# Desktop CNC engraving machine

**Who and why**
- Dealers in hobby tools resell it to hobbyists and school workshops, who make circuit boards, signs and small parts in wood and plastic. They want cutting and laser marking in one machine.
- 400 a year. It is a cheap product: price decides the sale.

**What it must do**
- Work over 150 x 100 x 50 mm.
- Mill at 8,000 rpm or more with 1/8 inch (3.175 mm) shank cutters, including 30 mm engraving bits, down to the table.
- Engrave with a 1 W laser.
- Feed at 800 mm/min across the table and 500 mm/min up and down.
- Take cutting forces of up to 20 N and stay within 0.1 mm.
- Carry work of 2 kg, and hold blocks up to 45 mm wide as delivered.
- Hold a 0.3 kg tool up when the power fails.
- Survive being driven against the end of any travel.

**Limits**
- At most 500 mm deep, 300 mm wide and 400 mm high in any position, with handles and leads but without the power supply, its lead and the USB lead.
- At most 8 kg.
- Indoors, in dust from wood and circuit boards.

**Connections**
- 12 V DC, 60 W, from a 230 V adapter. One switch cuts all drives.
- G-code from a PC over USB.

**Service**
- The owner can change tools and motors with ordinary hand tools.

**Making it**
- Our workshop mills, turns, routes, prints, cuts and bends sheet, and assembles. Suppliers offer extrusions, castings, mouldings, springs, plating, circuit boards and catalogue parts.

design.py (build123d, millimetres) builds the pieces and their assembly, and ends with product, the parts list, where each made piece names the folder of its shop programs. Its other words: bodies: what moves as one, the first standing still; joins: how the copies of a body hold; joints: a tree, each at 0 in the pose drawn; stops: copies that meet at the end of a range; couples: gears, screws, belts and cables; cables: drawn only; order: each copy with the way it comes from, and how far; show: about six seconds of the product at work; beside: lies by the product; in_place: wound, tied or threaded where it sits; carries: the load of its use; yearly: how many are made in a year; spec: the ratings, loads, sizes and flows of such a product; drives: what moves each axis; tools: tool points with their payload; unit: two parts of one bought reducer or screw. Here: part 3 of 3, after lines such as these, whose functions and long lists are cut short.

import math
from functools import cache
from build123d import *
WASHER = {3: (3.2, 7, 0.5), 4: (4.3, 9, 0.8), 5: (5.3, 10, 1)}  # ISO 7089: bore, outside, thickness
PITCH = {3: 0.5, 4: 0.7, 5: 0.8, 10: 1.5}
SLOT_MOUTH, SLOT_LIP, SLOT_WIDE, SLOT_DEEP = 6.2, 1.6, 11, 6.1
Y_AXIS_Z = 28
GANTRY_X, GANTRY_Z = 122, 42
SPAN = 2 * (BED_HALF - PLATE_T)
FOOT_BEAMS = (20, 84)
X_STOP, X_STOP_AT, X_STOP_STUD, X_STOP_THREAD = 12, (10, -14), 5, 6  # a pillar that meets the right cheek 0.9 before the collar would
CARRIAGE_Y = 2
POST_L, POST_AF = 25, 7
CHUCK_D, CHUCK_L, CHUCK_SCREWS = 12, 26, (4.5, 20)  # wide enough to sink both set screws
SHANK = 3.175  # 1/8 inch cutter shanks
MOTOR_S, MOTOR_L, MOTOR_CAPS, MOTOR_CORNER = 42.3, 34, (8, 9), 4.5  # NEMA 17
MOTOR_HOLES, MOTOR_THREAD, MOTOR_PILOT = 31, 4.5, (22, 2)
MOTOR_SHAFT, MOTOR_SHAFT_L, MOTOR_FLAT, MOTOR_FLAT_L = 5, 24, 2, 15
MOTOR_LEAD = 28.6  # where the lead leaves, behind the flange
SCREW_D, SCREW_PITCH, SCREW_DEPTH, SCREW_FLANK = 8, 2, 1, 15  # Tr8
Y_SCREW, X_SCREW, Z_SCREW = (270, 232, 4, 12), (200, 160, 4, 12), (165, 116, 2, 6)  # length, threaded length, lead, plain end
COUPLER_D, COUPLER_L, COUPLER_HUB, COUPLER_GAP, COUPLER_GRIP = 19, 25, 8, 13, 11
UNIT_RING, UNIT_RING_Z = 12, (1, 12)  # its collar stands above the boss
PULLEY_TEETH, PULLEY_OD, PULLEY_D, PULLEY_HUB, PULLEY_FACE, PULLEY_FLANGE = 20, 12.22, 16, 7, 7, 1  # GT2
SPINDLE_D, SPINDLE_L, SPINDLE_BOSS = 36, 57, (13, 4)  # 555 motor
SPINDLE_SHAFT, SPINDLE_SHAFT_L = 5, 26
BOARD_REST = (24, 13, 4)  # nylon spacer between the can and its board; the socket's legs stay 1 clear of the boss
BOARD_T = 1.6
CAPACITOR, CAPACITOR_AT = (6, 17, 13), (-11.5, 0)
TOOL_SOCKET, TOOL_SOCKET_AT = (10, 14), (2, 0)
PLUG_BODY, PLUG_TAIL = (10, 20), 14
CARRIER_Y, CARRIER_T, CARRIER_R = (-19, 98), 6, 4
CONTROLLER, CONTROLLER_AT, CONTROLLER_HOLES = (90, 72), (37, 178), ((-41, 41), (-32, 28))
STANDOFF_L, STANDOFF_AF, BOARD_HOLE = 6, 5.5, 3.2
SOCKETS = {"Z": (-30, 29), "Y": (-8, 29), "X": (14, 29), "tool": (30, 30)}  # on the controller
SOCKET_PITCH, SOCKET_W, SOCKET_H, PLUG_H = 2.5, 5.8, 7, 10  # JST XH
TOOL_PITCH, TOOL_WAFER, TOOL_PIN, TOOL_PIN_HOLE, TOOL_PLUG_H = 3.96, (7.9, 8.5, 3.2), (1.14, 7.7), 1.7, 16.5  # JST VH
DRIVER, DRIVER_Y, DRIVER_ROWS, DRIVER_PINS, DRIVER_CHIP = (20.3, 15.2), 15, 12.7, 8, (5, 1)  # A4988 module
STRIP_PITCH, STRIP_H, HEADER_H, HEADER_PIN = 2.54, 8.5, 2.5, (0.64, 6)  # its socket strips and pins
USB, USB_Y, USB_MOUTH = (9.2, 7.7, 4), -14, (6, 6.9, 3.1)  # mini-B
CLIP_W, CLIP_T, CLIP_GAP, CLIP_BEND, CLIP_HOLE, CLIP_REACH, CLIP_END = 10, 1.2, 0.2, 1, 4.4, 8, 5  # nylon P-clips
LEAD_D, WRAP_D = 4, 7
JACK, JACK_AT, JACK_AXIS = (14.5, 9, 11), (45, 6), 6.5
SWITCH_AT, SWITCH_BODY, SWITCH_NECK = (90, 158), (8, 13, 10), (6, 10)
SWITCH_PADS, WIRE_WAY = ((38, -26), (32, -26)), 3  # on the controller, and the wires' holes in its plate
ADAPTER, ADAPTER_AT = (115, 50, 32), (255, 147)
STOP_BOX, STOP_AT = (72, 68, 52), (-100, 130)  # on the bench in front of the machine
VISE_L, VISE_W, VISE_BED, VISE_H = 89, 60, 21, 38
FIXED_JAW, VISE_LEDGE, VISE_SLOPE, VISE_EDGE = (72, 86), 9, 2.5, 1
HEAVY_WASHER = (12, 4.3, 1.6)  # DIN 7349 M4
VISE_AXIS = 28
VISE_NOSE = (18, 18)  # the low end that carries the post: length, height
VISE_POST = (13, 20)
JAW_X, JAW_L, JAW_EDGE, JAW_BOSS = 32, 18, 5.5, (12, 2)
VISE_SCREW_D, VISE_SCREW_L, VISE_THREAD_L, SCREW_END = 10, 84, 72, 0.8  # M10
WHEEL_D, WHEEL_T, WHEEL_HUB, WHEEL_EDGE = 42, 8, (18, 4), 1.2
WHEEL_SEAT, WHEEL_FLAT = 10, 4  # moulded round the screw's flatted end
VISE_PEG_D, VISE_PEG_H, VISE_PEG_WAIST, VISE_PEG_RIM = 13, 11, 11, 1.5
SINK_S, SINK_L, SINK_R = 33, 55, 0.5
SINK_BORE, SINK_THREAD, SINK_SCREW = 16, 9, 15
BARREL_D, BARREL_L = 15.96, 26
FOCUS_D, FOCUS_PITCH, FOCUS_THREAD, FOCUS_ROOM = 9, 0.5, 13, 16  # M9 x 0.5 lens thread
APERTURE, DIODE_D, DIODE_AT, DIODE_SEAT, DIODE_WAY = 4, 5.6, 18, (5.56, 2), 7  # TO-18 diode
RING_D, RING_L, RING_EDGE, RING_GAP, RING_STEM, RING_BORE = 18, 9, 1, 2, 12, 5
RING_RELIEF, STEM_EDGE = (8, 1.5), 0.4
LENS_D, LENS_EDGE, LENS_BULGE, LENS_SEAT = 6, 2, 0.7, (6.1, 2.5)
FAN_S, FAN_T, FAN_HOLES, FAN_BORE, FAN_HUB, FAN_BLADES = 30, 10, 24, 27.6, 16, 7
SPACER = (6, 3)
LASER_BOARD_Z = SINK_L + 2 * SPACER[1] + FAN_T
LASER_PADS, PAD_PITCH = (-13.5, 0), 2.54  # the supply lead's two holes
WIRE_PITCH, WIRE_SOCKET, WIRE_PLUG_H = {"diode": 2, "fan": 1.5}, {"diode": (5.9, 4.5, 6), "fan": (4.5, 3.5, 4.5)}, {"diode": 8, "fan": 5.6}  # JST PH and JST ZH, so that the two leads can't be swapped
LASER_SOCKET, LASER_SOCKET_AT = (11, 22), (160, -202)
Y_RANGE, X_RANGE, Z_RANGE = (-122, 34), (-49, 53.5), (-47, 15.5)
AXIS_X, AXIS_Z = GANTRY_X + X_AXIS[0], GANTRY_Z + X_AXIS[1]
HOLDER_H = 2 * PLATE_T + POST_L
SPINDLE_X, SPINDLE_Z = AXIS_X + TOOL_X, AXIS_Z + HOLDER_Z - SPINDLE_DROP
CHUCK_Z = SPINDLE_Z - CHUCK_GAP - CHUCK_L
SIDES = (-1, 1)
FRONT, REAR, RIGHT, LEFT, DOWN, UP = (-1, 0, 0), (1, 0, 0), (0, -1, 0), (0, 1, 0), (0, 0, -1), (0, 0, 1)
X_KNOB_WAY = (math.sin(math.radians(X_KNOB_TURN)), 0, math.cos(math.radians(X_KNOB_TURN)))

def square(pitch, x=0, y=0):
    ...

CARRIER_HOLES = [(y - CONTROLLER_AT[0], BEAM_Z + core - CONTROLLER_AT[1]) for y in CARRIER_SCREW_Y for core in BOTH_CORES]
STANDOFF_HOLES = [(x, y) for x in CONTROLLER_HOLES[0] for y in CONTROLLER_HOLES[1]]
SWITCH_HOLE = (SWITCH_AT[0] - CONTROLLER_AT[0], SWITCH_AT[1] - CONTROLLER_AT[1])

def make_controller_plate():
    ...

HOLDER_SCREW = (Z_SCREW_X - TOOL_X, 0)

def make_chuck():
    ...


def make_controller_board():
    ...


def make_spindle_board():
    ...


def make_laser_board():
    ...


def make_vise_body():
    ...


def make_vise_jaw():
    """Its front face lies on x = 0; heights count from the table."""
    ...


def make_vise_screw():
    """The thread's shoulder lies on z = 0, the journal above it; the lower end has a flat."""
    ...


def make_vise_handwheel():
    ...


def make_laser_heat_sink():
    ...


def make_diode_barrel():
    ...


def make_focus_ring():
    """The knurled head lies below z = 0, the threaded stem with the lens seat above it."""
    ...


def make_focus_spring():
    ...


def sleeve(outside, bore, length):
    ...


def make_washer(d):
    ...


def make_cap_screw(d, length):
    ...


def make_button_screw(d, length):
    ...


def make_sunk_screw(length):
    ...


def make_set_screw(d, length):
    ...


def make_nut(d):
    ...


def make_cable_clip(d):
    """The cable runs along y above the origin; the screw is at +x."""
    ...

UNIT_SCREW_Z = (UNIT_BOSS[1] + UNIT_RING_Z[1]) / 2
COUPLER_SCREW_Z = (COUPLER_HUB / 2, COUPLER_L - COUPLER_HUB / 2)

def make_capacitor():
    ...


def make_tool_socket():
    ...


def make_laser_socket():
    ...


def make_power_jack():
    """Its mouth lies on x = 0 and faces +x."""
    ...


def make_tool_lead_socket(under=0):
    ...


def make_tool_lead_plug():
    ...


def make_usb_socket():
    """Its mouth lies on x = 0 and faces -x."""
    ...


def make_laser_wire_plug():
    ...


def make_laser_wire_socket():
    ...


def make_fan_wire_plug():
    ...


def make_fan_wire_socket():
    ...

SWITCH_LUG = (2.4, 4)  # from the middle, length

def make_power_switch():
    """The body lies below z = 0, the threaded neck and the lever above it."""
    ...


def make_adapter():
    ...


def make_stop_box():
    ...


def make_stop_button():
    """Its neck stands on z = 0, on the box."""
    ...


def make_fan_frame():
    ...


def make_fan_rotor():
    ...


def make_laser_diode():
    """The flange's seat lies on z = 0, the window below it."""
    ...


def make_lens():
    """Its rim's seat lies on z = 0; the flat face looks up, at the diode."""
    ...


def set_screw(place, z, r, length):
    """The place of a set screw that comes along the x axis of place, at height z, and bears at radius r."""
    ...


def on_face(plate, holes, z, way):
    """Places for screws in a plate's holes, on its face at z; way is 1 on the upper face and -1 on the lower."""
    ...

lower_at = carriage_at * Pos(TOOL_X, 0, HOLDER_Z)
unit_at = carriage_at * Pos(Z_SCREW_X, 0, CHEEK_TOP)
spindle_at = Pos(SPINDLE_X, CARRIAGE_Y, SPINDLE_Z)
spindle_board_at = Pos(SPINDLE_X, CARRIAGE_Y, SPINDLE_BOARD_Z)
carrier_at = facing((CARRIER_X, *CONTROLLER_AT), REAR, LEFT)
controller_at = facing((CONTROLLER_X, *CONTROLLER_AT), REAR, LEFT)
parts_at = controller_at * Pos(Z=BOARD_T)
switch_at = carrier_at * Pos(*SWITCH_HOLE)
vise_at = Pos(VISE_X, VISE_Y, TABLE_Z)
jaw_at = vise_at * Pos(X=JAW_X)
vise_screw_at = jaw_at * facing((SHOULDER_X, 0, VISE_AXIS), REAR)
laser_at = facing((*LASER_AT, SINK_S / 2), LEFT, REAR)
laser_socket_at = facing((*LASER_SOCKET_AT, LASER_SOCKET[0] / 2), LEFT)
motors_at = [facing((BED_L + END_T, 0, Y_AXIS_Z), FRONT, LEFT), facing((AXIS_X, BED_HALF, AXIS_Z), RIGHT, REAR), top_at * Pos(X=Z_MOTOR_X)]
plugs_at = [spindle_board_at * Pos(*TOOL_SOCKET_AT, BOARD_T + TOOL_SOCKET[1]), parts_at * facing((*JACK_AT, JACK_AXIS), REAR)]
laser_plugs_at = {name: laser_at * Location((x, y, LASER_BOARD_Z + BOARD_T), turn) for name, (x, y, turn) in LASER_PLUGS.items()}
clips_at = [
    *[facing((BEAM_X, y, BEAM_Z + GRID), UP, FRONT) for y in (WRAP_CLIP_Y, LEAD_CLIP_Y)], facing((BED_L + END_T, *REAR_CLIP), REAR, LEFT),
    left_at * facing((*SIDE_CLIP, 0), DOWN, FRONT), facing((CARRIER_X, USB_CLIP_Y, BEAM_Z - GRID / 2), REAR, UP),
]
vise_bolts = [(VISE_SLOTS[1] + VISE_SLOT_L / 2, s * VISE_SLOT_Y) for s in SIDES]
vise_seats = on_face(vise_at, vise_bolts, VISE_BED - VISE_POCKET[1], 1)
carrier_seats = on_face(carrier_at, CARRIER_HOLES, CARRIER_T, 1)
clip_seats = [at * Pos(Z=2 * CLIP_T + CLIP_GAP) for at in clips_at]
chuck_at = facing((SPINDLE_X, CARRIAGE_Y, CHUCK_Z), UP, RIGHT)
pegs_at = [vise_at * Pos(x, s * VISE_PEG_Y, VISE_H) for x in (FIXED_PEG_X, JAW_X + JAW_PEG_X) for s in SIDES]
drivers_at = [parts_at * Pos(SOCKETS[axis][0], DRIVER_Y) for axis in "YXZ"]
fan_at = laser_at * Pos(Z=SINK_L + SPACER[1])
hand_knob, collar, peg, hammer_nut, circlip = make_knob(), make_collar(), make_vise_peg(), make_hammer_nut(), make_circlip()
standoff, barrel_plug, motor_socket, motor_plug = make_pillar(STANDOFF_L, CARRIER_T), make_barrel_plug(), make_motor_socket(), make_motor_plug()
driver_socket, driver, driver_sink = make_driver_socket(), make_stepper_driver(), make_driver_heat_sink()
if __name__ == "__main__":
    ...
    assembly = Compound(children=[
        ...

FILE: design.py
        chuck_at * make_chuck(),  # Chuck-1
        *[set_screw(chuck_at, z, d / 2, 3) * make_set_screw(3, 3) for z, d in zip(CHUCK_SCREWS, (SHANK, SPINDLE_SHAFT))],  # Chuck set screw
        spindle_at * Pos(Z=SPINDLE_L) * sleeve(*BOARD_REST),  # Spindle board washer-1
        spindle_board_at * make_spindle_board(),  # Spindle board-1
        spindle_board_at * Pos(*CAPACITOR_AT, BOARD_T) * make_capacitor(),  # Suppression capacitor-1
        spindle_board_at * Pos(*TOOL_SOCKET_AT, BOARD_T) * make_tool_socket(),  # Spindle socket-1
        *[at * barrel_plug for at in plugs_at],  # Barrel plug
        carrier_at * make_controller_plate(),  # Controller plate-1
        *[carrier_at * Pos(*at, -SLOT_LIP) * hammer_nut for at in CARRIER_HOLES],  # Hammer nut
        *[at * make_washer(4) for at in carrier_seats],  # Controller plate washer
        *[at * Pos(Z=WASHER[4][2]) * make_button_screw(4, 12) for at in carrier_seats],  # Controller plate screw
        *[at * standoff for at in on_face(carrier_at, STANDOFF_HOLES, CARRIER_T, 1)],  # Standoff
        controller_at * make_controller_board(),  # Controller board-1
        *[at * make_button_screw(3, 6) for at in on_face(controller_at, STANDOFF_HOLES, BOARD_T, 1)],  # Board screw
        *[parts_at * Pos(*SOCKETS[axis]) * motor_socket for axis in "YXZ"],  # Motor socket
        *[parts_at * Pos(*SOCKETS[axis]) * motor_plug for axis in "YXZ"],  # Motor plug
        parts_at * Pos(*SOCKETS["tool"]) * make_tool_lead_socket(),  # Tool lead socket-1
        parts_at * Pos(*SOCKETS["tool"]) * make_tool_lead_plug(),  # Tool lead plug-1
        parts_at * Pos(*JACK_AT) * make_power_jack(),  # Power jack-1
        parts_at * Pos(-CONTROLLER[0] / 2, USB_Y) * make_usb_socket(),  # USB socket-1
        *[at * Pos(Y=s * DRIVER_ROWS / 2) * driver_socket for at in drivers_at for s in SIDES],  # Driver socket
        *[at * Pos(Z=STRIP_H) * driver for at in drivers_at],  # Stepper driver
        *[at * Pos(Z=STRIP_H + HEADER_H + BOARD_T + DRIVER_CHIP[1]) * driver_sink for at in drivers_at],  # Driver heat sink
        switch_at * make_power_switch(),  # Power switch-1
        switch_at * Pos(Z=CARRIER_T) * make_nut(6),  # Switch nut-1
        Pos(*ADAPTER_AT) * make_adapter(),  # Power adapter-1
        Pos(*STOP_AT) * make_stop_box(),  # Stop box-1
        Pos(*STOP_AT, STOP_BOX[2]) * make_stop_button(),  # Stop button-1
        vise_at * make_vise_body(),  # Vise body-1
        *[vise_at * Pos(*at, -SLOT_LIP) * hammer_nut for at in vise_bolts],  # Hammer nut
        *[at * sleeve(*HEAVY_WASHER) for at in vise_seats],  # Vise washer
        *[at * Pos(Z=HEAVY_WASHER[2]) * make_cap_screw(4, 16) for at in vise_seats],  # Vise bolt
        jaw_at * make_vise_jaw(),  # Vise jaw-1
        vise_screw_at * make_vise_screw(),  # Vise screw-1
        vise_screw_at * Pos(Z=WHEEL_SEAT - WHEEL_T - WHEEL_HUB[1] - VISE_SCREW_L) * make_vise_handwheel(),  # Vise handwheel-1
        *[at * peg for at in pegs_at],  # Vise peg
        *[at * Pos(Z=VISE_PEG_H) * make_sunk_screw(20) for at in pegs_at],  # Peg screw
        clips_at[0] * Pos(X=-WRAP_D / 2 - CLIP_REACH) * make_cable_clip(WRAP_D),  # Wrap clip-1
        *[at * Pos(X=-LEAD_D / 2 - CLIP_REACH) * make_cable_clip(LEAD_D) for at in clips_at[1:]],  # Lead clip
        *[at * Pos(Z=-SLOT_LIP) * Rot(Z=90) * hammer_nut for at in (*clips_at[:2], clips_at[4])],  # Hammer nut
        *[at * make_washer(4) for at in clip_seats],  # Clip washer
        *[at * Pos(Z=WASHER[4][2]) * make_button_screw(4, 8) for at in (*clip_seats[:2], clip_seats[4])],  # Clip screw
        clip_seats[2] * Pos(Z=WASHER[4][2]) * make_button_screw(4, 12),  # Rear clip screw-1
        clip_seats[3] * Pos(Z=WASHER[4][2]) * make_button_screw(4, 12),  # Side clip screw-1
        laser_at * make_laser_heat_sink(),  # Laser heat sink-1
        laser_at * make_diode_barrel(),  # Diode barrel-1
        set_screw(laser_at * Rot(Z=90), SINK_SCREW, BARREL_D / 2, 8) * make_set_screw(3, 8),  # Barrel set screw-1
        laser_at * Pos(Z=DIODE_AT) * make_laser_diode(),  # Laser diode-1
        laser_at * Pos(Z=RING_STEM - RING_GAP) * make_focus_spring(),  # Focus spring-1
        laser_at * Pos(Z=-RING_GAP) * make_focus_ring(),  # Focus ring-1
        laser_at * Pos(Z=RING_STEM - RING_GAP - LENS_SEAT[1]) * make_lens(),  # Lens-1
        *[fan_at * Pos(*at, z) * sleeve(SPACER[0], 3.2, SPACER[1]) for z in (-SPACER[1], FAN_T) for at in square(FAN_HOLES)],  # Fan spacer
        fan_at * make_fan_frame(),  # Fan frame-1
        fan_at * make_fan_rotor(),  # Fan rotor-1
        laser_at * Pos(Z=LASER_BOARD_Z) * make_laser_board(),  # Laser board-1
        laser_plugs_at["diode"] * make_laser_wire_socket(),  # Laser wire socket-1
        laser_plugs_at["diode"] * make_laser_wire_plug(),  # Laser wire plug-1
        laser_plugs_at["fan"] * make_fan_wire_socket(),  # Fan wire socket-1
        laser_plugs_at["fan"] * make_fan_wire_plug(),  # Fan wire plug-1
        *[at * make_cap_screw(3, 25) for at in on_face(laser_at, square(FAN_HOLES), LASER_BOARD_Z + BOARD_T, 1)],  # Fan screw
        laser_socket_at * make_laser_socket(),  # Laser socket-1
    ])


# ======== Product

def copies(name, *numbers):
    return [f"{name}-{n}" for n in numbers or (1,)]


def run(name, first, last):
    return copies(name, *range(first, last + 1))


def ones(*names):
    return [f"{name}-1" for name in names]


def made(name, material, finish, **more):
    return {name: {"folder": name.lower().replace(" ", "_"), "material": material, "finish": finish, **more}}


def unit(bought, material, finish, grams, **more):
    return {"bought": bought, "material": material, "finish": finish, "grams": grams, **more}


def thread(d, start, end, male=False, pitch=None):
    return {"male": male, "d": d, "pitch": pitch or PITCH[d], "from": list(start), "to": list(end)}


def put(names, way=None, travel=30):
    return {"put": names, "from": list(way), "travel": travel} if way else {"put": names}


def group(name, *steps):
    return {"group": name, "steps": list(steps)}


def screwed(name, first, last, way):
    """Washers, then the screws of the same numbers."""
    return [put(run(f"{name} washer", first, last), way, 10), put(run(f"{name} screw", first, last), way)]


def rod_nuts(first, way):
    return [put(run("Rod washer", first, first + 1), way, 15), put(run("Rod nut", first, first + 1), way, 15)]


def stepper(n):
    return [f"Stepper {part}-{n}" for part in ("caps", "stator", "rotor")]


def bearing(n):
    return [f"Bearing {ring} ring-{n}" for ring in ("outer", "inner")]


def preload(axis, n, way, travel):
    """The spring and the half nut go on over the screw's end, behind the flange nut."""
    return [put(copies("Nut spring", n), way, travel), put(ones(f"{axis} half nut"), way, travel)]


def filled_block(n):
    return group(f"block {n}", put(copies("Bush block", n)), put(copies("Y ball bush", n), REAR, 40), put(copies("Bush circlip", n), REAR, 10))


def point(place, *at):
    return [round(v, 2) for v in (place * Pos(*at)).position]


def lead_end(socket, plug=PLUG_H):
    """The last two points of a lead that comes down behind the controller into its plug."""
    return [["gantry", point(parts_at, *SOCKETS[socket], plug + 6), FRONT], ["gantry", point(parts_at, *SOCKETS[socket], plug), FRONT]]


def clipped(body, n, d, way, shift=0):
    """The two points at which a cable of diameter d enters and leaves a clip."""
    ends = [point(clips_at[n], -d / 2 - CLIP_REACH, s * CLIP_W / 2, d / 2 + CLIP_T + shift) for s in SIDES]
    return [[body, at, way] for at in sorted(ends, key=lambda at: Vector(at).dot(Vector(way)))]


def wrap(shift):
    """The way of the leads that rise behind the belt cover and drop to their clip on the top beam."""
    arch = [("carriage", (253, 25, 294), (1, -0.4, 0.2)), ("carriage", (283, 12, 299), (1, -0.3, -0.1)), ("gantry", (304, 10, 268), DOWN), ("gantry", (299, 8, 241), (-0.4, -0.2, -1))]
    return [*[[body, [x, y + shift, z], direction] for body, (x, y, z), direction in arch], ["gantry", [276, 11, 224 + shift], (-1, 0.3, -0.3)], ["gantry", [252, 18, 219 + shift], (-1, 0.5, -0.2)], *clipped("gantry", 0, WRAP_D, LEFT, shift)]


def into_plug(name, side, inward):
    """A wire's way up past the laser board's edge and over into its plug."""
    at, x, top, edge = laser_plugs_at[name], side * WIRE_PITCH[name] / 2, WIRE_PLUG_H[name], -6
    way = [((x, edge, -FAN_T / 2), LEFT), ((x, edge, top + 1), LEFT), ((x, edge / 2, top + 4), inward), ((x, 0, top + 1), RIGHT), ((x, 0, top), RIGHT)]
    return [["bed", point(at, *place), direction] for place, direction in way]


def diode_wire(side):
    """Out of the heat sink's bore, under the fan and round its edge to its plug."""
    x, gap = side * WIRE_PITCH["diode"] / 2, SINK_L + SPACER[1] / 2
    way = [((x, 0, BARREL_L + 1), LEFT), ((x, -1, SINK_L - 3), LEFT), ((x, -7, gap), UP), ((x, -FAN_S / 2, gap), UP)]
    return [*[["bed", point(laser_at, *at), direction] for at, direction in way], *into_plug("diode", side, DOWN)]


def fan_wire(side):
    """From the fan's base, along a strut and round its edge to its plug."""
    y, gap = side * WIRE_PITCH["fan"] / 2, SINK_L + SPACER[1] - 0.5
    return [*[["bed", point(laser_at, x, y, gap), REAR] for x in (FAN_HUB / 2 - 1, FAN_S / 2)], *into_plug("fan", side, FRONT)]


def switch_wire(side, pad):
    """From a lug, in front of the controller plate and through it, into the board from behind."""
    lug = SWITCH_BODY[2] + SWITCH_LUG[1]
    turn = point(carrier_at, (SWITCH_HOLE[0] + pad[0]) / 2, (SWITCH_HOLE[1] + side * SWITCH_LUG[0] + pad[1]) / 2, -lug - 7)
    return [["gantry", point(switch_at, 0, side * SWITCH_LUG[0], -lug), FRONT], ["gantry", turn, (0, -1, -0.3)], ["gantry", point(carrier_at, *pad, -lug / 2), REAR],
            ["gantry", point(carrier_at, *pad, 0), REAR], ["gantry", point(controller_at, *pad, 0), REAR]]


PHENOLIC, BLACK, ANODISED = "phenolic laminate", "black plastic", "black anodised"
STEPPER = "NEMA stepper motor 17, 42 x 34, D shaft 5, 0.26 N m, 1.3 A"
SPINDLE = "brushed DC spindle motor 555, ball bearings, shaft 5, 12 V, 10000 rpm, 2 A, 0.02 N m"
VISE = "mini table vise with four pegs, moulded, jaws 60 wide, opens 54, M10 screw"
FLANGED_BEARING = "flanged ball bearing F688ZZ, 8 x 16 x 5"
FLANGE_UNIT = "oval flanged ball bearing unit KFL08, shaft 8, bolts 37 apart"
FAN = "axial fan 30 x 30 x 10, 12 V, 7 m3/h"
LEAD_SCREWS = {axis: f"lead screw Tr8 x {lead}, pitch 2, {length} long, with brass anti-backlash flange nut" for axis, (length, _, lead, _) in zip("YXZ", (Y_SCREW, X_SCREW, Z_SCREW))}
STANDARD = {
    "ISO4762 M5x20": ["Frame screw"], "ISO7089 M5": ["Frame washer", "Rod washer"], "ISO4032 M5": ["Rod nut"],
    "ISO4762 M4x25": ["Block screw"], "ISO4762 M4x20": ["Post screw"], "ISO4762 M4x16": ["Vise bolt"],
    "ISO4762 M4x14": ["Flange unit screw"], "ISO7380 M4x12": ["Controller plate screw", "Rear clip screw", "Side clip screw"], "ISO7380 M4x8": ["Clip screw"],
    "ISO7089 M4": ["Post washer", "Block washer", "Controller plate washer", "Clip washer"],
    "ISO4762 M3x25": ["Fan screw"], "ISO4762 M3x20": ["Back screw"], "ISO4762 M3x16": ["Cheek screw"], "ISO4762 M3x14": ["Z motor screw", "Clamp screw"],
    "ISO4762 M3x12": ["Y motor screw", "Nut flange screw", "Cover screw"], "ISO4762 M3x10": ["X motor screw"], "ISO7380 M3x6": ["Board screw"],
    "ISO4762 M3x8": ["Y nut screw"], "ISO2338 3x10": ["Cheek dowel"], "ISO7089 M3": ["Cheek washer", "Z motor washer"], "ISO4035 M6x0.75": ["Switch nut"],
    "ISO4026 M4x8": ["Knob set screw"], "ISO4026 M4x5": ["Coupler set screw"], "ISO4026 M3x8": ["Barrel set screw"], "ISO4026 M3x4": ["Pulley set screw", "Z rod set screw"],
    "ISO4026 M3x3": ["Collar set screw", "Insert set screw", "Chuck set screw"],
}
VISE_RANGE = (-JAW_X, FIXED_JAW[0] - JAW_X - JAW_L)
TOOL_POINT = [SPINDLE_X, CARRIAGE_Y, CHUCK_Z]

product = {
    "name": "Desktop engraving machine",
    "yearly": 400,
    "pieces": {
        **{name: entry for plate in ("Front plate", "Rear plate", "Left side plate", "Right side plate", "Left cheek", "Right cheek", "Top plate", "Bottom plate", "Back plate", "Upper holder plate", "Lower holder plate")
           for name, entry in made(plate, PHENOLIC, "#2a2a2e plastic").items()},
        **made("Controller plate", PHENOLIC, "#c8843c plastic"),
        **made("Base rail", "aluminium 6063-T6", "aluminium"),
        **made("Table profile", "aluminium 6063-T6", "aluminium"),
        **made("Cross beam", "aluminium 6063-T6", "aluminium"),
        **made("Y rod", "hardened shaft steel", "chrome"),
        **made("X rod", "hardened shaft steel", "chrome"),
        **made("Z rod", "hardened shaft steel", "chrome"),
        **made("Bush block", "aluminium 6061-T6", ANODISED),
        **made("Nut block", "aluminium 6061-T6", ANODISED),
        **made("Belt cover", "PETG", "#2e2e32 plastic"),
        **made("Knob", "aluminium 6061-T6", ANODISED),
        **made("Z knob", "aluminium 6061-T6", ANODISED),
        **made("Collar", "stainless steel 303", "stainless steel"),
        **made("Chuck", "brass C360", "brass"),
        **made("Controller board", "FR4", "green plastic"),
        **made("Spindle board", "FR4", BLACK),
        **made("Laser board", "FR4", BLACK),
        **made("Nut spring", "spring steel", "spring steel"),
        **made("Laser heat sink", "aluminium 6063-T6", ANODISED),
        **made("Diode barrel", "brass C360", "brass", threads=[thread(FOCUS_D, (0, 0, 0), (0, 0, FOCUS_THREAD), pitch=FOCUS_PITCH)]),
        **made("Focus ring", "aluminium 6061-T6", ANODISED, threads=[thread(FOCUS_D, (0, 0, RING_RELIEF[1]), (0, 0, RING_STEM), True, FOCUS_PITCH)]),
        **made("Focus spring", "stainless steel 304", "stainless steel"),
        **{name: {"bought": size, "finish": "stainless steel"} for size, names in STANDARD.items() for name in names},

        "Vise body": unit(VISE, "PA6-GF30", BLACK, 118, threads=[thread(VISE_SCREW_D, (-VISE_NOSE[0], 0, VISE_AXIS), (VISE_POST[0] - VISE_NOSE[0], 0, VISE_AXIS))]),
        "Vise jaw": unit(VISE, "PA6-GF30", BLACK, 27),
        "Vise screw": unit(VISE, "steel", "zinc steel", 48, threads=[thread(VISE_SCREW_D, (0, 0, -VISE_THREAD_L), (0, 0, 0), male=True)]),
        "Vise handwheel": unit(VISE, "PA6-GF30", BLACK, 14),
        "Vise peg": unit(VISE, "acetal (POM)", "#f4e23c plastic", 1.7),
        "Peg screw": unit(VISE, "steel", "zinc steel", 1.2),
        "Spindle board washer": unit("round spacer M12 x 4, bore 13, outside 24, nylon", "PA6", "white plastic", 1.5),
        "Bush circlip": unit("bore circlip DIN 472 21 x 1, groove 22 x 1.1", "spring steel", "blackened spring steel", 0.9, flexible=True),
        **{name: unit(f"nylon P-clip {d} mm, 10 wide, M4, black", "PA6", BLACK, grams, flexible=True) for name, d, grams in (("Wrap clip", WRAP_D, 0.7), ("Lead clip", LEAD_D, 0.55))},
        "Stepper caps": unit(STEPPER, "die-cast aluminium", "aluminium", 53, threads=[thread(3, (*at, 0), (*at, -MOTOR_THREAD)) for at in square(MOTOR_HOLES)]),
        "Stepper stator": unit(STEPPER, "laminated steel", "black paint", 122),
        "Stepper rotor": unit(STEPPER, "steel", "ground steel", 45),
        "Coupler": unit("flexible slit coupling 5 to 8, 19 x 25", "aluminium", "aluminium", 14, threads=[thread(4, (r, 0, z), (COUPLER_D / 2, 0, z)) for z, r in zip(COUPLER_SCREW_Z, (MOTOR_SHAFT / 2, SCREW_D / 2))]),
        **{f"{axis} lead screw": unit(name, "stainless steel 304", "stainless steel", grams) for (axis, name), grams in zip(LEAD_SCREWS.items(), (86, 64, 54))},
        **{f"{axis} {part}": unit(name, "brass", "brass", grams) for axis, name in LEAD_SCREWS.items() for part, grams in (("nut", 12), ("half nut", 6))},
        "Bearing outer ring": unit(FLANGED_BEARING, "bearing steel", "ground steel", 3.2),
        "Bearing inner ring": unit(FLANGED_BEARING, "bearing steel", "ground steel", 1.4),
        "Flange unit housing": unit(FLANGE_UNIT, "zinc", "aluminium", 24),
        "Flange unit insert": unit(FLANGE_UNIT, "bearing steel", "ground steel", 6, threads=[thread(3, (SCREW_D / 2, 0, UNIT_SCREW_Z), (UNIT_RING / 2, 0, UNIT_SCREW_Z))]),
        "Ball bush": unit("linear ball bush 10 x 19 x 29, standard, 372 N", "bearing steel", "ground steel", 30),
        "Y ball bush": unit("linear ball bush 12 x 21 x 30, standard", "bearing steel", "ground steel", 32),
        "Z ball bush": unit("linear ball bush 8 x 15 x 45, long, 431 N", "bearing steel", "ground steel", 31),
        **{name: unit(f"timing pulley GT2, 20 teeth, 6 mm belt, bore {bore}", "aluminium 6061", "aluminium", 6, threads=[thread(3, (bore / 2, 0, PULLEY_HUB / 2), (PULLEY_D / 2, 0, PULLEY_HUB / 2))])
           for name, bore in (("Motor pulley", MOTOR_SHAFT), ("Screw pulley", SCREW_D))},
        "Belt": unit("timing belt GT2, 2 mm pitch, 6 wide, endless, 120 long, 60 teeth", "rubber", "black rubber", 0.9, flexible=True),
        "Hammer nut": unit("hammer nut for profile 20, slot 6, M4, steel", "mild steel", "zinc steel", 1.2, threads=[thread(4, (0, 0, 1.3), (0, 0, -3.1))]),
        "Vise washer": unit("heavy washer DIN 7349 M4, 4.3 x 12 x 1.6", "stainless steel 304", "stainless steel", 1.2),
        "Holder post": unit("hexagon standoff M4 x 25, female-female, 7 across flats, nickel-plated brass", "brass", "nickel", 6.5, threads=[thread(4, (0, 0, 0), (0, 0, POST_L))]),
        "Standoff": unit("brass board pillar M3, 6 high, with a stud 6 long", "brass", "brass", 1.4, threads=[thread(3, (0, 0, 0), (0, 0, -CARRIER_T), male=True), thread(3, (0, 0, STANDOFF_L), (0, 0, 1))]),
        "X stop": unit("brass pillar M3, 12 high, with a stud 5 long", "brass", "brass", 2.3, threads=[thread(3, (0, 0, 0), (0, 0, -X_STOP_STUD), male=True)]),
        "Spindle motor": unit(SPINDLE, "steel", "zinc steel", 205),
        "Spindle shaft": unit(SPINDLE, "steel", "ground steel", 12),
        "Suppression capacitor": unit("film capacitor 0.47 uF X2, 15 mm pitch", "polypropylene", "#f2e468 plastic", 2),
        "Spindle socket": unit("upright DC barrel socket 5.5 x 2.5, for boards, 24 V 5 A", "brass", "nickel", 3),
        "Barrel plug": unit("DC barrel plug 5.5 x 2.5, moulded on its lead, 5 A", "PVC", BLACK, 6),
        "Power jack": unit("power jack DC-005 for a plug 5.5 x 2.5, board mounted, 24 V 5 A", "PBT", BLACK, 2),
        "Motor socket": unit("JST XH socket B4B-XH-A, 4 pins, 3 A", "PA66", "white plastic", 0.5),
        "Motor plug": unit("JST XH plug XHP-4, 4 pins, 3 A", "PA66", "white plastic", 0.4),
        "Tool lead socket": unit("JST VH socket B2P-VH, 2 pins, 10 A", "PA66", "white plastic", 0.6),
        "Tool lead plug": unit("JST VH plug VHR-2N, 2 pins, 10 A", "PA66", "white plastic", 0.9),
        "Driver socket": unit("socket strip 1 x 8, pitch 2.54, 8.5 high, 3 A", "PBT", BLACK, 0.6),
        "Stepper driver": unit("stepper driver module A4988, 8 to 35 V, 2 A with a heat sink, with pin headers", "FR4", "red plastic", 2.5),
        "Driver heat sink": unit("finned heat sink 9 x 9 x 5, self-adhesive", "aluminium", "aluminium", 0.7),
        "USB socket": unit("USB mini-B socket, board mounted", "brass", "nickel", 0.8),
        "Laser wire socket": unit("JST PH socket B2B-PH-K, 2 pins, 2 A", "PA66", "white plastic", 0.15),
        "Laser wire plug": unit("JST PH plug PHR-2, 2 pins, 2 A", "PA66", "white plastic", 0.1),
        "Fan wire socket": unit("JST ZH socket B2B-ZR, 2 pins, 1 A", "PA66", "white plastic", 0.07),
        "Fan wire plug": unit("JST ZH plug ZHR-2, 2 pins, 1 A", "PA66", "white plastic", 0.04),
        "Power switch": unit("toggle switch on-off, 1-pole, 6 A, neck M6 x 0.75", "brass", "nickel", 5, threads=[thread(6, (0, 0, 0), (0, 0, SWITCH_NECK[1]), True, 0.75)]),
        "Power adapter": unit("desktop power supply 230 V to 12 V, 5 A, 60 W, class II, DC plug 5.5 x 2.5", "PC-ABS V0", BLACK, 240),
        **{name: unit("latching stop button in a surface box, turn to release, one break contact for 12 V DC, 5 A", "PC-ABS V0", finish, grams)
           for name, finish, grams in (("Stop box", "#f0c814 plastic", 90), ("Stop button", "#c81e1e plastic", 40))},
        "Laser diode": unit("laser diode 450 nm, TO-18, 1.1 W at 4.5 V, 0.9 A", "copper", "gold", 0.3),
        "Lens": unit("moulded aspheric collimator lens 6 mm, f 8 mm, glass, coated for 450 nm", "glass", "clear", 0.15),
        "Fan frame": unit(FAN, "pbt, glass-filled", BLACK, 5.2),
        "Fan rotor": unit(FAN, "pbt, glass-filled", "dark grey plastic", 3.6),
        "Fan spacer": unit("round spacer M3 x 3, bore 3.2, outside 6, nylon", "PA6", "white plastic", 0.07),
        "Laser socket": unit("inline DC barrel socket 5.5 x 2.5, moulded on its lead", "PVC", BLACK, 6),
    },
    "bodies": {
        "bed": ["Rear plate-1"],
        "gantry": [
            *ones("Left side plate", "Right side plate", "Nut block", "Y nut", "Controller plate", "Controller board", "Tool lead socket", "Tool lead plug", "Power jack", "Power switch", "Switch nut"),
            *run("Cross beam", 1, 3), *run("Bush block", 1, 4), *run("Y ball bush", 1, 4), *run("Bush circlip", 1, 4), *run("Hammer nut", 1, 14), *run("Block washer", 1, 10), *run("Block screw", 1, 10), *run("Y nut screw", 1, 2),
            *ones("Y half nut", "Nut spring", "X stop", "USB socket", "Side clip screw"), *run("Driver socket", 1, 6), *run("Stepper driver", 1, 3), *run("Driver heat sink", 1, 3),
            "Wrap clip-1", *copies("Lead clip", 1, 3, 4), *run("Hammer nut", 17, 19), *copies("Clip washer", 1, 2, 4, 5), *run("Clip screw", 1, 3), *run("Controller plate washer", 1, 4),
            *run("X rod", 1, 2), *run("Rod washer", 5, 8), *run("Rod nut", 5, 8), *run("Frame washer", 17, 28), *run("Frame screw", 17, 28), *stepper(2)[:2], *run("X motor screw", 1, 4),
            *run("Bearing outer ring", 3, 4), *run("Controller plate screw", 1, 4), *run("Standoff", 1, 4), *run("Board screw", 1, 4), *run("Motor socket", 1, 3), *run("Motor plug", 1, 3), "Barrel plug-2",
        ],
        "carriage": [
            *ones("Left cheek", "Right cheek", "Top plate", "Bottom plate", "Back plate", "X nut", "Flange unit housing", "Belt", "Belt cover"), *run("Ball bush", 1, 4), *run("Nut flange screw", 1, 4),
            *run("Cheek washer", 1, 8), *run("Cheek screw", 1, 8), *run("Back screw", 1, 4), *run("Z rod", 1, 2), *run("Z rod set screw", 1, 4), *run("Flange unit screw", 1, 2),
            *stepper(3)[:2], *run("Z motor washer", 1, 4), *run("Z motor screw", 1, 4), "Cover screw-1", "Bearing outer ring-5", "X half nut-1", "Nut spring-2", *run("Cheek dowel", 1, 4),
        ],
        "holder": [
            *ones("Lower holder plate", "Upper holder plate", "Z nut", "Spindle motor", "Spindle board washer", "Spindle board", "Suppression capacitor", "Spindle socket", "Barrel plug"),
            *run("Z ball bush", 1, 2), *run("Holder post", 1, 4), *run("Post washer", 1, 8), *run("Post screw", 1, 8), *run("Clamp screw", 1, 2), *run("Nut flange screw", 5, 7), "Z half nut-1", "Nut spring-3",
        ],
        "spindle": [*ones("Spindle shaft", "Chuck"), *run("Chuck set screw", 1, 2)],
        "Y screw": [*ones("Y lead screw", "Stepper rotor", "Coupler", "Collar", "Collar set screw", "Knob", "Knob set screw"), *run("Coupler set screw", 1, 2), *run("Bearing inner ring", 1, 2)],
        "X screw": ["X lead screw-1", *[f"{name}-2" for name in ("Stepper rotor", "Coupler", "Collar", "Collar set screw", "Knob", "Knob set screw")], *run("Coupler set screw", 3, 4), *run("Bearing inner ring", 3, 4)],
        "Z screw": [*ones("Z lead screw", "Flange unit insert", "Insert set screw", "Screw pulley", "Z knob"), "Pulley set screw-2", "Knob set screw-3", "Bearing inner ring-5"],
        "Z rotor": ["Stepper rotor-3", *ones("Motor pulley", "Pulley set screw")],
        "vise jaw": ["Vise jaw-1", *run("Vise peg", 3, 4), *run("Peg screw", 3, 4)],
        "vise screw": ones("Vise screw", "Vise handwheel"),
    },
    "joins": [
        # The X and Z bushes go in with slow epoxy, which sets while they ride on their rods: they end up in line, and the laminate takes no hoop stress.
        *[[f"Ball bush-{n}", "Left cheek-1" if n < 3 else "Right cheek-1", "glue"] for n in range(1, 5)],
        *[[bush, plate, "glue"] for bush in run("Z ball bush", 1, 2) for plate in ones("Lower holder plate", "Upper holder plate")],
        *[[f"Cheek dowel-{n}", "Bottom plate-1" if n % 2 else "Top plate-1", "press"] for n in range(1, 5)],
        *[[f"Bearing outer ring-{n + 1}", plate, "press"] for n, plate in enumerate(ones("Front plate", "Front plate", "Right side plate", "Right side plate", "Bottom plate"))],
        ["Bearing inner ring-5", "Z lead screw-1", "glue"],  # retaining compound
        *[[part, "Spindle board-1", "solder"] for part in ones("Spindle motor", "Suppression capacitor", "Spindle socket")],
        *[[part, "Controller board-1", "solder"] for part in (*run("Motor socket", 1, 3), *run("Driver socket", 1, 6), *ones("Tool lead socket", "Power jack", "USB socket"))],
        *[[part, "Laser board-1", "solder"] for part in ones("Laser wire socket", "Fan wire socket")],
        *[[f"Driver heat sink-{n}", f"Stepper driver-{n}", "glue"] for n in (1, 2, 3)],
        # Plugs hold by their contacts' springs and latches, and come out by hand
        *[[f"Motor plug-{n}", f"Motor socket-{n}", "press"] for n in (1, 2, 3)],
        *[[f"Stepper driver-{n}", f"Driver socket-{2 * n - k}", "press"] for n in (1, 2, 3) for k in (1, 0)],
        ["Laser wire plug-1", "Laser wire socket-1", "press"], ["Fan wire plug-1", "Fan wire socket-1", "press"],
        ["Tool lead plug-1", "Tool lead socket-1", "press"], ["Barrel plug-1", "Spindle socket-1", "press"], ["Barrel plug-2", "Power jack-1", "press"],
        ["Lens-1", "Focus ring-1", "glue"],
        # The diode is pressed home, and a bead of heat-conducting epoxy behind its flange keeps it there when warm.
        ["Laser diode-1", "Diode barrel-1", "press"], ["Laser diode-1", "Diode barrel-1", "glue"],
    ],
    "joints": [
        {"name": "Y", "type": "slide", "on": "bed", "moves": "gantry", "at": [GANTRY_X + sum(FOOT_BEAMS) / 2, 0, Y_AXIS_Z], "axis": REAR, "range": Y_RANGE},
        {"name": "X", "type": "slide", "on": "gantry", "moves": "carriage", "at": [AXIS_X, CARRIAGE_Y, AXIS_Z], "axis": LEFT, "range": X_RANGE},
        {"name": "Z", "type": "slide", "on": "carriage", "moves": "holder", "at": point(lower_at, *HOLDER_SCREW, HOLDER_H / 2), "axis": UP, "range": Z_RANGE},
        {"name": "spindle", "type": "hinge", "on": "holder", "moves": "spindle", "at": point(spindle_at, 0, 0, 0), "axis": DOWN},
        {"name": "Y screw", "type": "hinge", "on": "bed", "moves": "Y screw", "at": [0, 0, Y_AXIS_Z], "axis": REAR},
        {"name": "X screw", "type": "hinge", "on": "gantry", "moves": "X screw", "at": [AXIS_X, -SPAN / 2, AXIS_Z], "axis": LEFT},
        {"name": "Z screw", "type": "hinge", "on": "carriage", "moves": "Z screw", "at": point(unit_at, 0, 0, 0), "axis": UP},
        {"name": "Z rotor", "type": "hinge", "on": "carriage", "moves": "Z rotor", "at": point(motors_at[2], 0, 0, 0), "axis": UP},
        {"name": "vise jaw", "type": "slide", "on": "bed", "moves": "vise jaw", "at": point(jaw_at, 0, 0, VISE_BED), "axis": REAR, "range": VISE_RANGE},
        {"name": "vise screw", "type": "hinge", "on": "vise jaw", "moves": "vise screw", "at": point(vise_screw_at, 0, 0, 0), "axis": REAR, "range": [360 * end / PITCH[10] for end in VISE_RANGE]},
    ],
    "stops": [
        {"joint": "Y", "at": Y_RANGE[0], "between": ones("Cross beam", "Front plate")},
        {"joint": "Y", "at": Y_RANGE[1], "between": ["Bush block-3", "Rear plate-1"]},
        {"joint": "X", "at": X_RANGE[0], "between": ones("Right cheek", "X stop")},
        {"joint": "X", "at": X_RANGE[1], "between": ones("Cheek screw", "Left side plate")},
        {"joint": "Z", "at": Z_RANGE[0], "between": ones("Lower holder plate", "Bottom plate")},
        {"joint": "Z", "at": Z_RANGE[1], "between": ["Nut flange screw-5", "Top plate-1"]},
        {"joint": "vise jaw", "at": VISE_RANGE[0], "between": ones("Vise jaw", "Vise body")},
        {"joint": "vise jaw", "at": VISE_RANGE[1], "between": ones("Vise jaw", "Vise body")},
    ],
    "couples": [
        *[{"follows": f"{axis} screw", "drive": axis, "ratio": -360 / screw[2], "between": ones(f"{axis} lead screw", f"{axis} nut"), "unit": True} for axis, screw in zip("YXZ", (Y_SCREW, X_SCREW, Z_SCREW))],
        {"follows": "Z rotor", "drive": "Z screw", "between": ones("Motor pulley", "Screw pulley"), "belt": "Belt-1"},
        {"follows": "vise jaw", "drive": "vise screw", "ratio": PITCH[10] / 360, "between": ones("Vise body", "Vise screw")},
    ],
    # Thrust: 0.18 N m in microsteps, less 0.017 for the nut's preload, through a greased screw at 58 % gives 150 N (Z: 41 % and the belt, 200 N); rated at under half of it.
    # Spindle: 0.01 N m an ampere, up to the controller's limit of 3.1 A.
    "drives": [
        {"joint": "Y", "by": stepper(1)[1:], "rated": 60, "peak": 150, "speed": 16},
        {"joint": "X", "by": stepper(2)[1:], "rated": 60, "peak": 150, "speed": 16},
        {"joint": "Z", "by": stepper(3)[1:], "rated": 80, "peak": 200, "speed": 10},
        {"joint": "spindle", "by": ones("Spindle motor", "Spindle shaft"), "rated": 0.02, "peak": 0.03, "speed": 60000},
    ],
    "tools": [{"on": "Chuck-1", "at": TOOL_POINT, "payload_kg": 0.3}],
    "carries": [{"on": run("Table profile", 1, 2), "newtons": 20}],
    "beside": ones("Laser heat sink", "Laser socket", "Power adapter", "Stop box"),
    # 12 V, 5 A: adapter, stop button, barrel plug, power jack, fuse, a MOSFET against a reversed plug, power switch (it cuts all drives), then three A4988 drivers and the tool MOSFET.
    # At the most it carries 3.15 A for the tool, 1.35 A for the steppers and 0.1 A for the logic: 4.6 A.
    # 5 V, 0.1 A: a regulator on the controller, for the ATmega328P with GRBL, the CH340 USB bridge, the current limit and the drivers' logic.
    # Y, X and Z motor, 1.3 A a phase: an A4988 in sockets with its heat sink each, through a four-core lead of 0.33 mm2 with an XH plug.
    # Spindle, 2 A, or laser, 0.5 A: the MOSFET, pulsed at 1 kHz, through the two-core tool lead of 0.75 mm2 with a VH and a barrel plug.
    # The spindle's 0.8 ohm would take 15 A at the start or when it bogs; a comparator on a shunt chops that, and a short, to 3.15 A.
    # Laser diode, 0.86 A, and fan, 12 V: the laser board, each through a pair of wires, the diode's with a PH plug and the fan's with a ZH plug. Its current source stays supplied and is gated by the pulses within 0.03 ms; a reservoir feeds the fan between them.
    # There are no brakes, encoders or sensors; the controller has a keyed four-pin PH socket for limit switches, and a three-pin one for a stop and a hold button.
    # The adapter's lead is drawn short, and the mains cord and the USB lead, whose clip is behind the top beam, are left off
    "cables": [
        {"d": LEAD_D, "finish": "black rubber", "through": [["bed", point(motors_at[0], MOTOR_S / 2 - 2, 0, -MOTOR_LEAD), LEFT], ["bed", [296, 40, 33], (-0.8, 0.4, 0.5)], *clipped("bed", 2, LEAD_D, UP),
                                                           ["bed", [303, 58, 95], (1, 0.5, 0.7)], ["bed", [355, 85, 150], (0.2, 0.3, 1)], ["gantry", [330, 105, 212], (-1, 0.2, 0.5)],
                                                           ["gantry", [272, 112, 221], (-1, -0.1, -0.1)], *clipped("gantry", 1, LEAD_D, RIGHT), ["gantry", [256, 66, 219], (1, -0.2, 0.15)], ["gantry", [280, 62, 221], (1, -0.4, 0)],
                                                           ["gantry", [303, 42, 215], (0, -1, -0.6)], *lead_end("Y")]},
        {"d": LEAD_D, "finish": "black rubber", "through": [["gantry", point(motors_at[1], MOTOR_S / 2 - 2, 0, -MOTOR_LEAD), REAR], ["gantry", [275, 132, 204], (1, -0.3, 0.1)], ["gantry", [316, 76, 200], RIGHT], *lead_end("X")]},
        {"d": 3, "finish": "black rubber", "through": [["carriage", point(motors_at[2], MOTOR_S / 2 - 2, 0, -MOTOR_LEAD), REAR], ["carriage", [266, 22, 240], LEFT], ["carriage", [248, 44, 252], (-1, 0.2, 0.8)],
                                                      ["carriage", [234, 38, 278], (0, -0.3, 1)], *wrap(-1.6), ["gantry", [255, 55, 218], (1, 0, 0.2)], ["gantry", [285, 38, 223], (0.6, -1, -0.1)],
                                                      ["gantry", [297, 17, 214], (0, -1, -0.7)], *lead_end("Z")]},
        {"d": 3.5, "finish": "black rubber", "through": [["holder", point(plugs_at[0], 0, 0, PLUG_BODY[1] + PLUG_TAIL), UP], ["holder", [165, 8, 323], (1, 0.6, 0)], ["carriage", [198, 27, 302], (1, 0.3, -0.5)],
                                                        *wrap(1.6), ["gantry", [255, 58, 223], (1, 0.2, 0.3)], ["gantry", [290, 64, 231], (1, 0.1, 0)], ["gantry", [309, 66, 219], (0.1, 0.1, -1)], *lead_end("tool", TOOL_PLUG_H)]},
        {"d": WRAP_D, "finish": "dark grey plastic", "through": wrap(0)},
        {"d": LEAD_D, "finish": "black rubber", "through": [["bed", [ADAPTER_AT[0] + ADAPTER[0] / 2, ADAPTER_AT[1], ADAPTER[2] / 2], REAR], ["bed", [338, 170, 8], LEFT], ["bed", [300, 190, 6], FRONT], ["bed", [60, 190, 6], FRONT],
                                                           ["bed", [STOP_AT[0] + STOP_BOX[0] / 2, STOP_AT[1] + 15, 16], FRONT]]},
        {"d": LEAD_D, "finish": "black rubber", "through": [["bed", [STOP_AT[0] + STOP_BOX[0] / 2, STOP_AT[1] - 15, 16], REAR], ["bed", [30, 122, 6], REAR], ["bed", [120, 126, 20], (1, 0, 0.6)],
                                                           ["gantry", [236, 122, 118], (0, -0.4, 1)], *clipped("gantry", 3, LEAD_D, UP), ["gantry", [245, 124, 178], (0.5, 1, 0.4)], ["gantry", [264, 140, 184], REAR],
                                                           ["gantry", point(plugs_at[1], 0, 0, PLUG_BODY[1] + PLUG_TAIL), RIGHT]]},
        *[{"d": 1.6, "finish": "red plastic", "through": switch_wire(s, pad)} for s, pad in zip(SIDES, SWITCH_PADS)],
        *[{"d": 0.9, "finish": finish, "through": way} for s, finish in zip(SIDES, ("red plastic", BLACK)) for way in (diode_wire(s), fan_wire(s))],
        {"d": 3, "finish": "black rubber", "through": [["bed", point(laser_at, *LASER_PADS, LASER_BOARD_Z + BOARD_T), LEFT], ["bed", [181, -160, 11], FRONT],
                                                      ["bed", point(laser_socket_at, 0, 0, LASER_SOCKET[1] + PLUG_TAIL), RIGHT]]},
    ],
    # The set screws on lead screws, motor shafts and Z rods go in with medium thread lock; the lead screws are greased.
    "order": [
        put(["Rear plate-1"]),
        put(stepper(1), REAR, 40), put(run("Y motor screw", 1, 4), FRONT),
        put(["Coupler-1"], FRONT), put(["Coupler set screw-1"], UP),
        put(run("Base rail", 1, 2), FRONT), *screwed("Frame", 1, 4, REAR),
        put(run("Y rod", 1, 2), FRONT), *rod_nuts(1, REAR),
        *[filled_block(n) for n in (1, 2, 3, 4)],
        put(["@block 3"], FRONT, 260), put(["@block 4"], FRONT, 260), put(["@block 1"], FRONT, 200), put(["@block 2"], FRONT, 200),
        group("Y drive", put(["Nut block-1"]), put(ones("Y lead screw", "Y nut"), REAR, 190), put(run("Y nut screw", 1, 2), REAR), *preload("Y", 1, FRONT, 180)),
        put(["@Y drive"], FRONT, 280), put(["Coupler set screw-2"], UP), put(["Collar-1"], FRONT, 40),
        group("front", put(["Front plate-1"]), put(bearing(1), FRONT), put(bearing(2), REAR)),
        put(["@front"], FRONT), *screwed("Frame", 5, 8, FRONT), *rod_nuts(3, FRONT),
        put(["Collar set screw-1"], UP), put(["Knob-1"], FRONT), put(["Knob set screw-1"], UP),
        # The blocks are screwed to the foot beams only now, when the rods and the screw have set them in line.
        group("rear foot", put(["Cross beam-2"]), put(copies("Hammer nut", 7, 8), RIGHT, 70), put(copies("Hammer nut", 9, 10), LEFT, 70)),
        group("front foot", put(["Cross beam-1"]), put(copies("Hammer nut", 1, 2), RIGHT, 125), put(copies("Hammer nut", 3, 4), RIGHT, 70), put(copies("Hammer nut", 5, 6), LEFT, 70)),
        put(["@rear foot"], UP, 50), put(["@front foot"], UP, 50), put(run("Block washer", 1, 10), DOWN, 15), put(run("Block screw", 1, 10), DOWN, 40),
        group("table", put(["Table profile-1"]), put(["Hammer nut-15"], FRONT, 90)), put(["@table"], UP),
        group("table 2", put(["Table profile-2"]), put(["Hammer nut-16"], FRONT, 90)), put(["@table 2"], UP),
        *screwed("Frame", 9, 12, REAR), *screwed("Frame", 13, 16, FRONT),
        group("left side", put(["Left side plate-1"]), put(stepper(2), LEFT, 40), put(run("X motor screw", 1, 4), RIGHT), put(["Coupler-2"], RIGHT), put(["Coupler set screw-3"], FRONT)),
        put(["@left side"], LEFT, 60),
        group("top beam", put(["Cross beam-3"]), put(run("Hammer nut", 11, 12), LEFT, 100), put(run("Hammer nut", 13, 14), LEFT, 50),
              put(["Hammer nut-17"], LEFT, 80), put(["Hammer nut-18"], LEFT), put(["Hammer nut-19"], RIGHT, 40)),
        put(["@top beam"], UP, 60), *screwed("Frame", 17, 22, LEFT),
        put(run("X rod", 1, 2), RIGHT), *rod_nuts(5, LEFT),
        group("Z drive", put(["Upper holder plate-1"]), put(ones("Z lead screw", "Z nut"), UP, 110), put(run("Nut flange screw", 5, 7), UP), *preload("Z", 3, DOWN, 100)),
        group("holder", put(["Lower holder plate-1"]), put(run("Z ball bush", 1, 2), UP), put(run("Holder post", 1, 4), UP), *screwed("Post", 1, 4, DOWN),
              put(["@Z drive"], UP, 110), *screwed("Post", 5, 8, UP)),
        group("left cheek", put(["Left cheek-1"]), put(run("Ball bush", 1, 2), RIGHT)),
        group("right cheek", put(["Right cheek-1"]), put(run("Ball bush", 3, 4), RIGHT, 40), put(ones("X lead screw", "X nut"), RIGHT, 130), put(run("Nut flange screw", 1, 4), RIGHT), *preload("X", 2, LEFT, 120)),
        group("carriage", put(["Bottom plate-1"]), put(bearing(5), UP), put(run("Z rod", 1, 2), UP), put(run("Z rod set screw", 1, 2), FRONT),
              put(["@holder"], UP, 140), put(["Top plate-1"], UP, 50), put(run("Z rod set screw", 3, 4), FRONT),
              put(ones("Flange unit housing", "Flange unit insert"), UP, 45), put(run("Flange unit screw", 1, 2), UP), put(["Insert set screw-1"], FRONT),
              put(stepper(3), DOWN, 40), put(["Motor pulley-1"], UP), put(["Pulley set screw-1"], REAR), put(["Screw pulley-1"], UP), put(["Pulley set screw-2"], FRONT),
              # The endless belt goes on with the second pulley, and is tightened by sliding the motor
              {"put": ["Belt-1"], "in_place": "wound"}, *screwed("Z motor", 1, 4, UP), put(["Belt cover-1"], UP, 45), put(["Cover screw-1"], UP), put(["Z knob-1"], UP), put(["Knob set screw-3"], LEFT),
              put(run("Cheek dowel", 1, 2), LEFT, 10), put(run("Cheek dowel", 3, 4), RIGHT, 10),
              put(["@left cheek"], LEFT), *screwed("Cheek", 1, 4, LEFT), put(["@right cheek"], RIGHT, 130), *screwed("Cheek", 5, 8, RIGHT),
              {"put": ["Back plate-1"], "from": REAR, "travel": 40}, put(run("Back screw", 1, 4), REAR)),
        put(["@carriage"], RIGHT, 210), put(["Coupler set screw-4"], FRONT), put(["Collar-2"], RIGHT, 40),
        group("right side", put(["Right side plate-1"]), put(bearing(3), RIGHT), put(bearing(4), LEFT), put(["X stop-1"], LEFT)),
        put(["@right side"], RIGHT), *screwed("Frame", 23, 28, RIGHT), *rod_nuts(7, RIGHT),
        put(["Collar set screw-2"], FRONT), put(["Knob-2"], RIGHT), put(["Knob set screw-2"], X_KNOB_WAY),
        group("controller plate", put(["Controller plate-1"]), put(["Power switch-1"], FRONT), put(["Switch nut-1"], REAR), put(run("Standoff", 1, 4), REAR)),
        put(["@controller plate"], REAR, 50), *screwed("Controller plate", 1, 4, REAR),
        group("controller", put(["Controller board-1"]), put([*run("Motor socket", 1, 3), *run("Driver socket", 1, 6), *ones("Tool lead socket", "Power jack", "USB socket")], REAR),
              put(run("Stepper driver", 1, 3), REAR), put(run("Driver heat sink", 1, 3), REAR)),
        put(["@controller"], REAR), put(run("Board screw", 1, 4), REAR), put([*run("Motor plug", 1, 3), "Tool lead plug-1"], REAR),
        put(ones("Wrap clip", "Lead clip"), UP), put(["Lead clip-2"], REAR), *screwed("Clip", 1, 2, UP),
        put(["Lead clip-3"], LEFT), put(["Clip washer-4"], LEFT, 10), put(["Side clip screw-1"], LEFT),
        put(["Lead clip-4"], REAR), put(copies("Clip washer", 3, 5), REAR, 10), put(["Rear clip screw-1", "Clip screw-3"], REAR),
        # Socket and capacitor are soldered from below and their legs clipped; then the board goes on the motor's tabs, which are soldered from above.
        group("spindle board", put(["Spindle board-1"]), put(ones("Suppression capacitor", "Spindle socket"), UP)),
        group("spindle", put(ones("Spindle motor", "Spindle shaft")), put(["Chuck-1"], DOWN), put(run("Chuck set screw", 1, 2), RIGHT),
              put(["Spindle board washer-1"], UP), put(["@spindle board"], UP)),
        put(["@spindle"], UP, 170), put(run("Clamp screw", 1, 2), FRONT), put(["Barrel plug-1"], UP),
        put([*ones("Vise body", "Vise jaw", "Vise screw", "Vise handwheel"), *run("Vise peg", 1, 4), *run("Peg screw", 1, 4)], UP),
        put(run("Vise washer", 1, 2), UP), put(run("Vise bolt", 1, 2), UP, 40),
        group("laser board", put(["Laser board-1"]), put(ones("Laser wire socket", "Fan wire socket"), LEFT)),
        group("focus", put(["Focus ring-1"]), put(["Lens-1"], LEFT)),
        group("barrel", put(["Diode barrel-1"]), put(["Laser diode-1"], LEFT), put(["Focus spring-1"], RIGHT), put(["@focus"], RIGHT)),
        group("laser", put(["Laser heat sink-1"]), put(["@barrel"], RIGHT, 40), put(["Barrel set screw-1"], DOWN), put(run("Fan spacer", 1, 4), LEFT), put(ones("Fan frame", "Fan rotor"), LEFT),
              put(run("Fan spacer", 5, 8), LEFT), put(["@laser board"], LEFT), put(run("Fan screw", 1, 4), LEFT), put(ones("Laser wire plug", "Fan wire plug"), LEFT)),
        put(["@laser"], UP), put(ones("Laser socket", "Power adapter", "Stop box", "Stop button"), UP), put(["Barrel plug-2"], LEFT),
    ],
    "show": [
        {"move": {"Y": -70, "X": -12, "spindle": 1440}, "seconds": 1.5},
        {"move": {"Z": -14, "spindle": 2880}, "seconds": 0.7},
        {"move": {"X": 18, "spindle": 4320}, "seconds": 0.8, "steady": True},
        {"move": {"Y": -95, "spindle": 5760}, "seconds": 0.8, "steady": True},
        {"move": {"X": -40, "spindle": 7200}, "seconds": 1, "steady": True},
        {"move": {"Z": 11, "spindle": 8640}, "seconds": 0.7},
        {"move": {"Y": 0, "X": 0, "Z": 0}, "seconds": 1.5},
    ],
    "spec": {
        "grams": 7300, "volts": 12, "watts": 60,
        "mates": [["Rear plate-1", "NEMA 17"], ["Left side plate-1", "NEMA 17"]],
        "loads": [{"on": "Chuck-1", "newtons": 20, "way": LEFT, "at": TOOL_POINT}],
    },
}
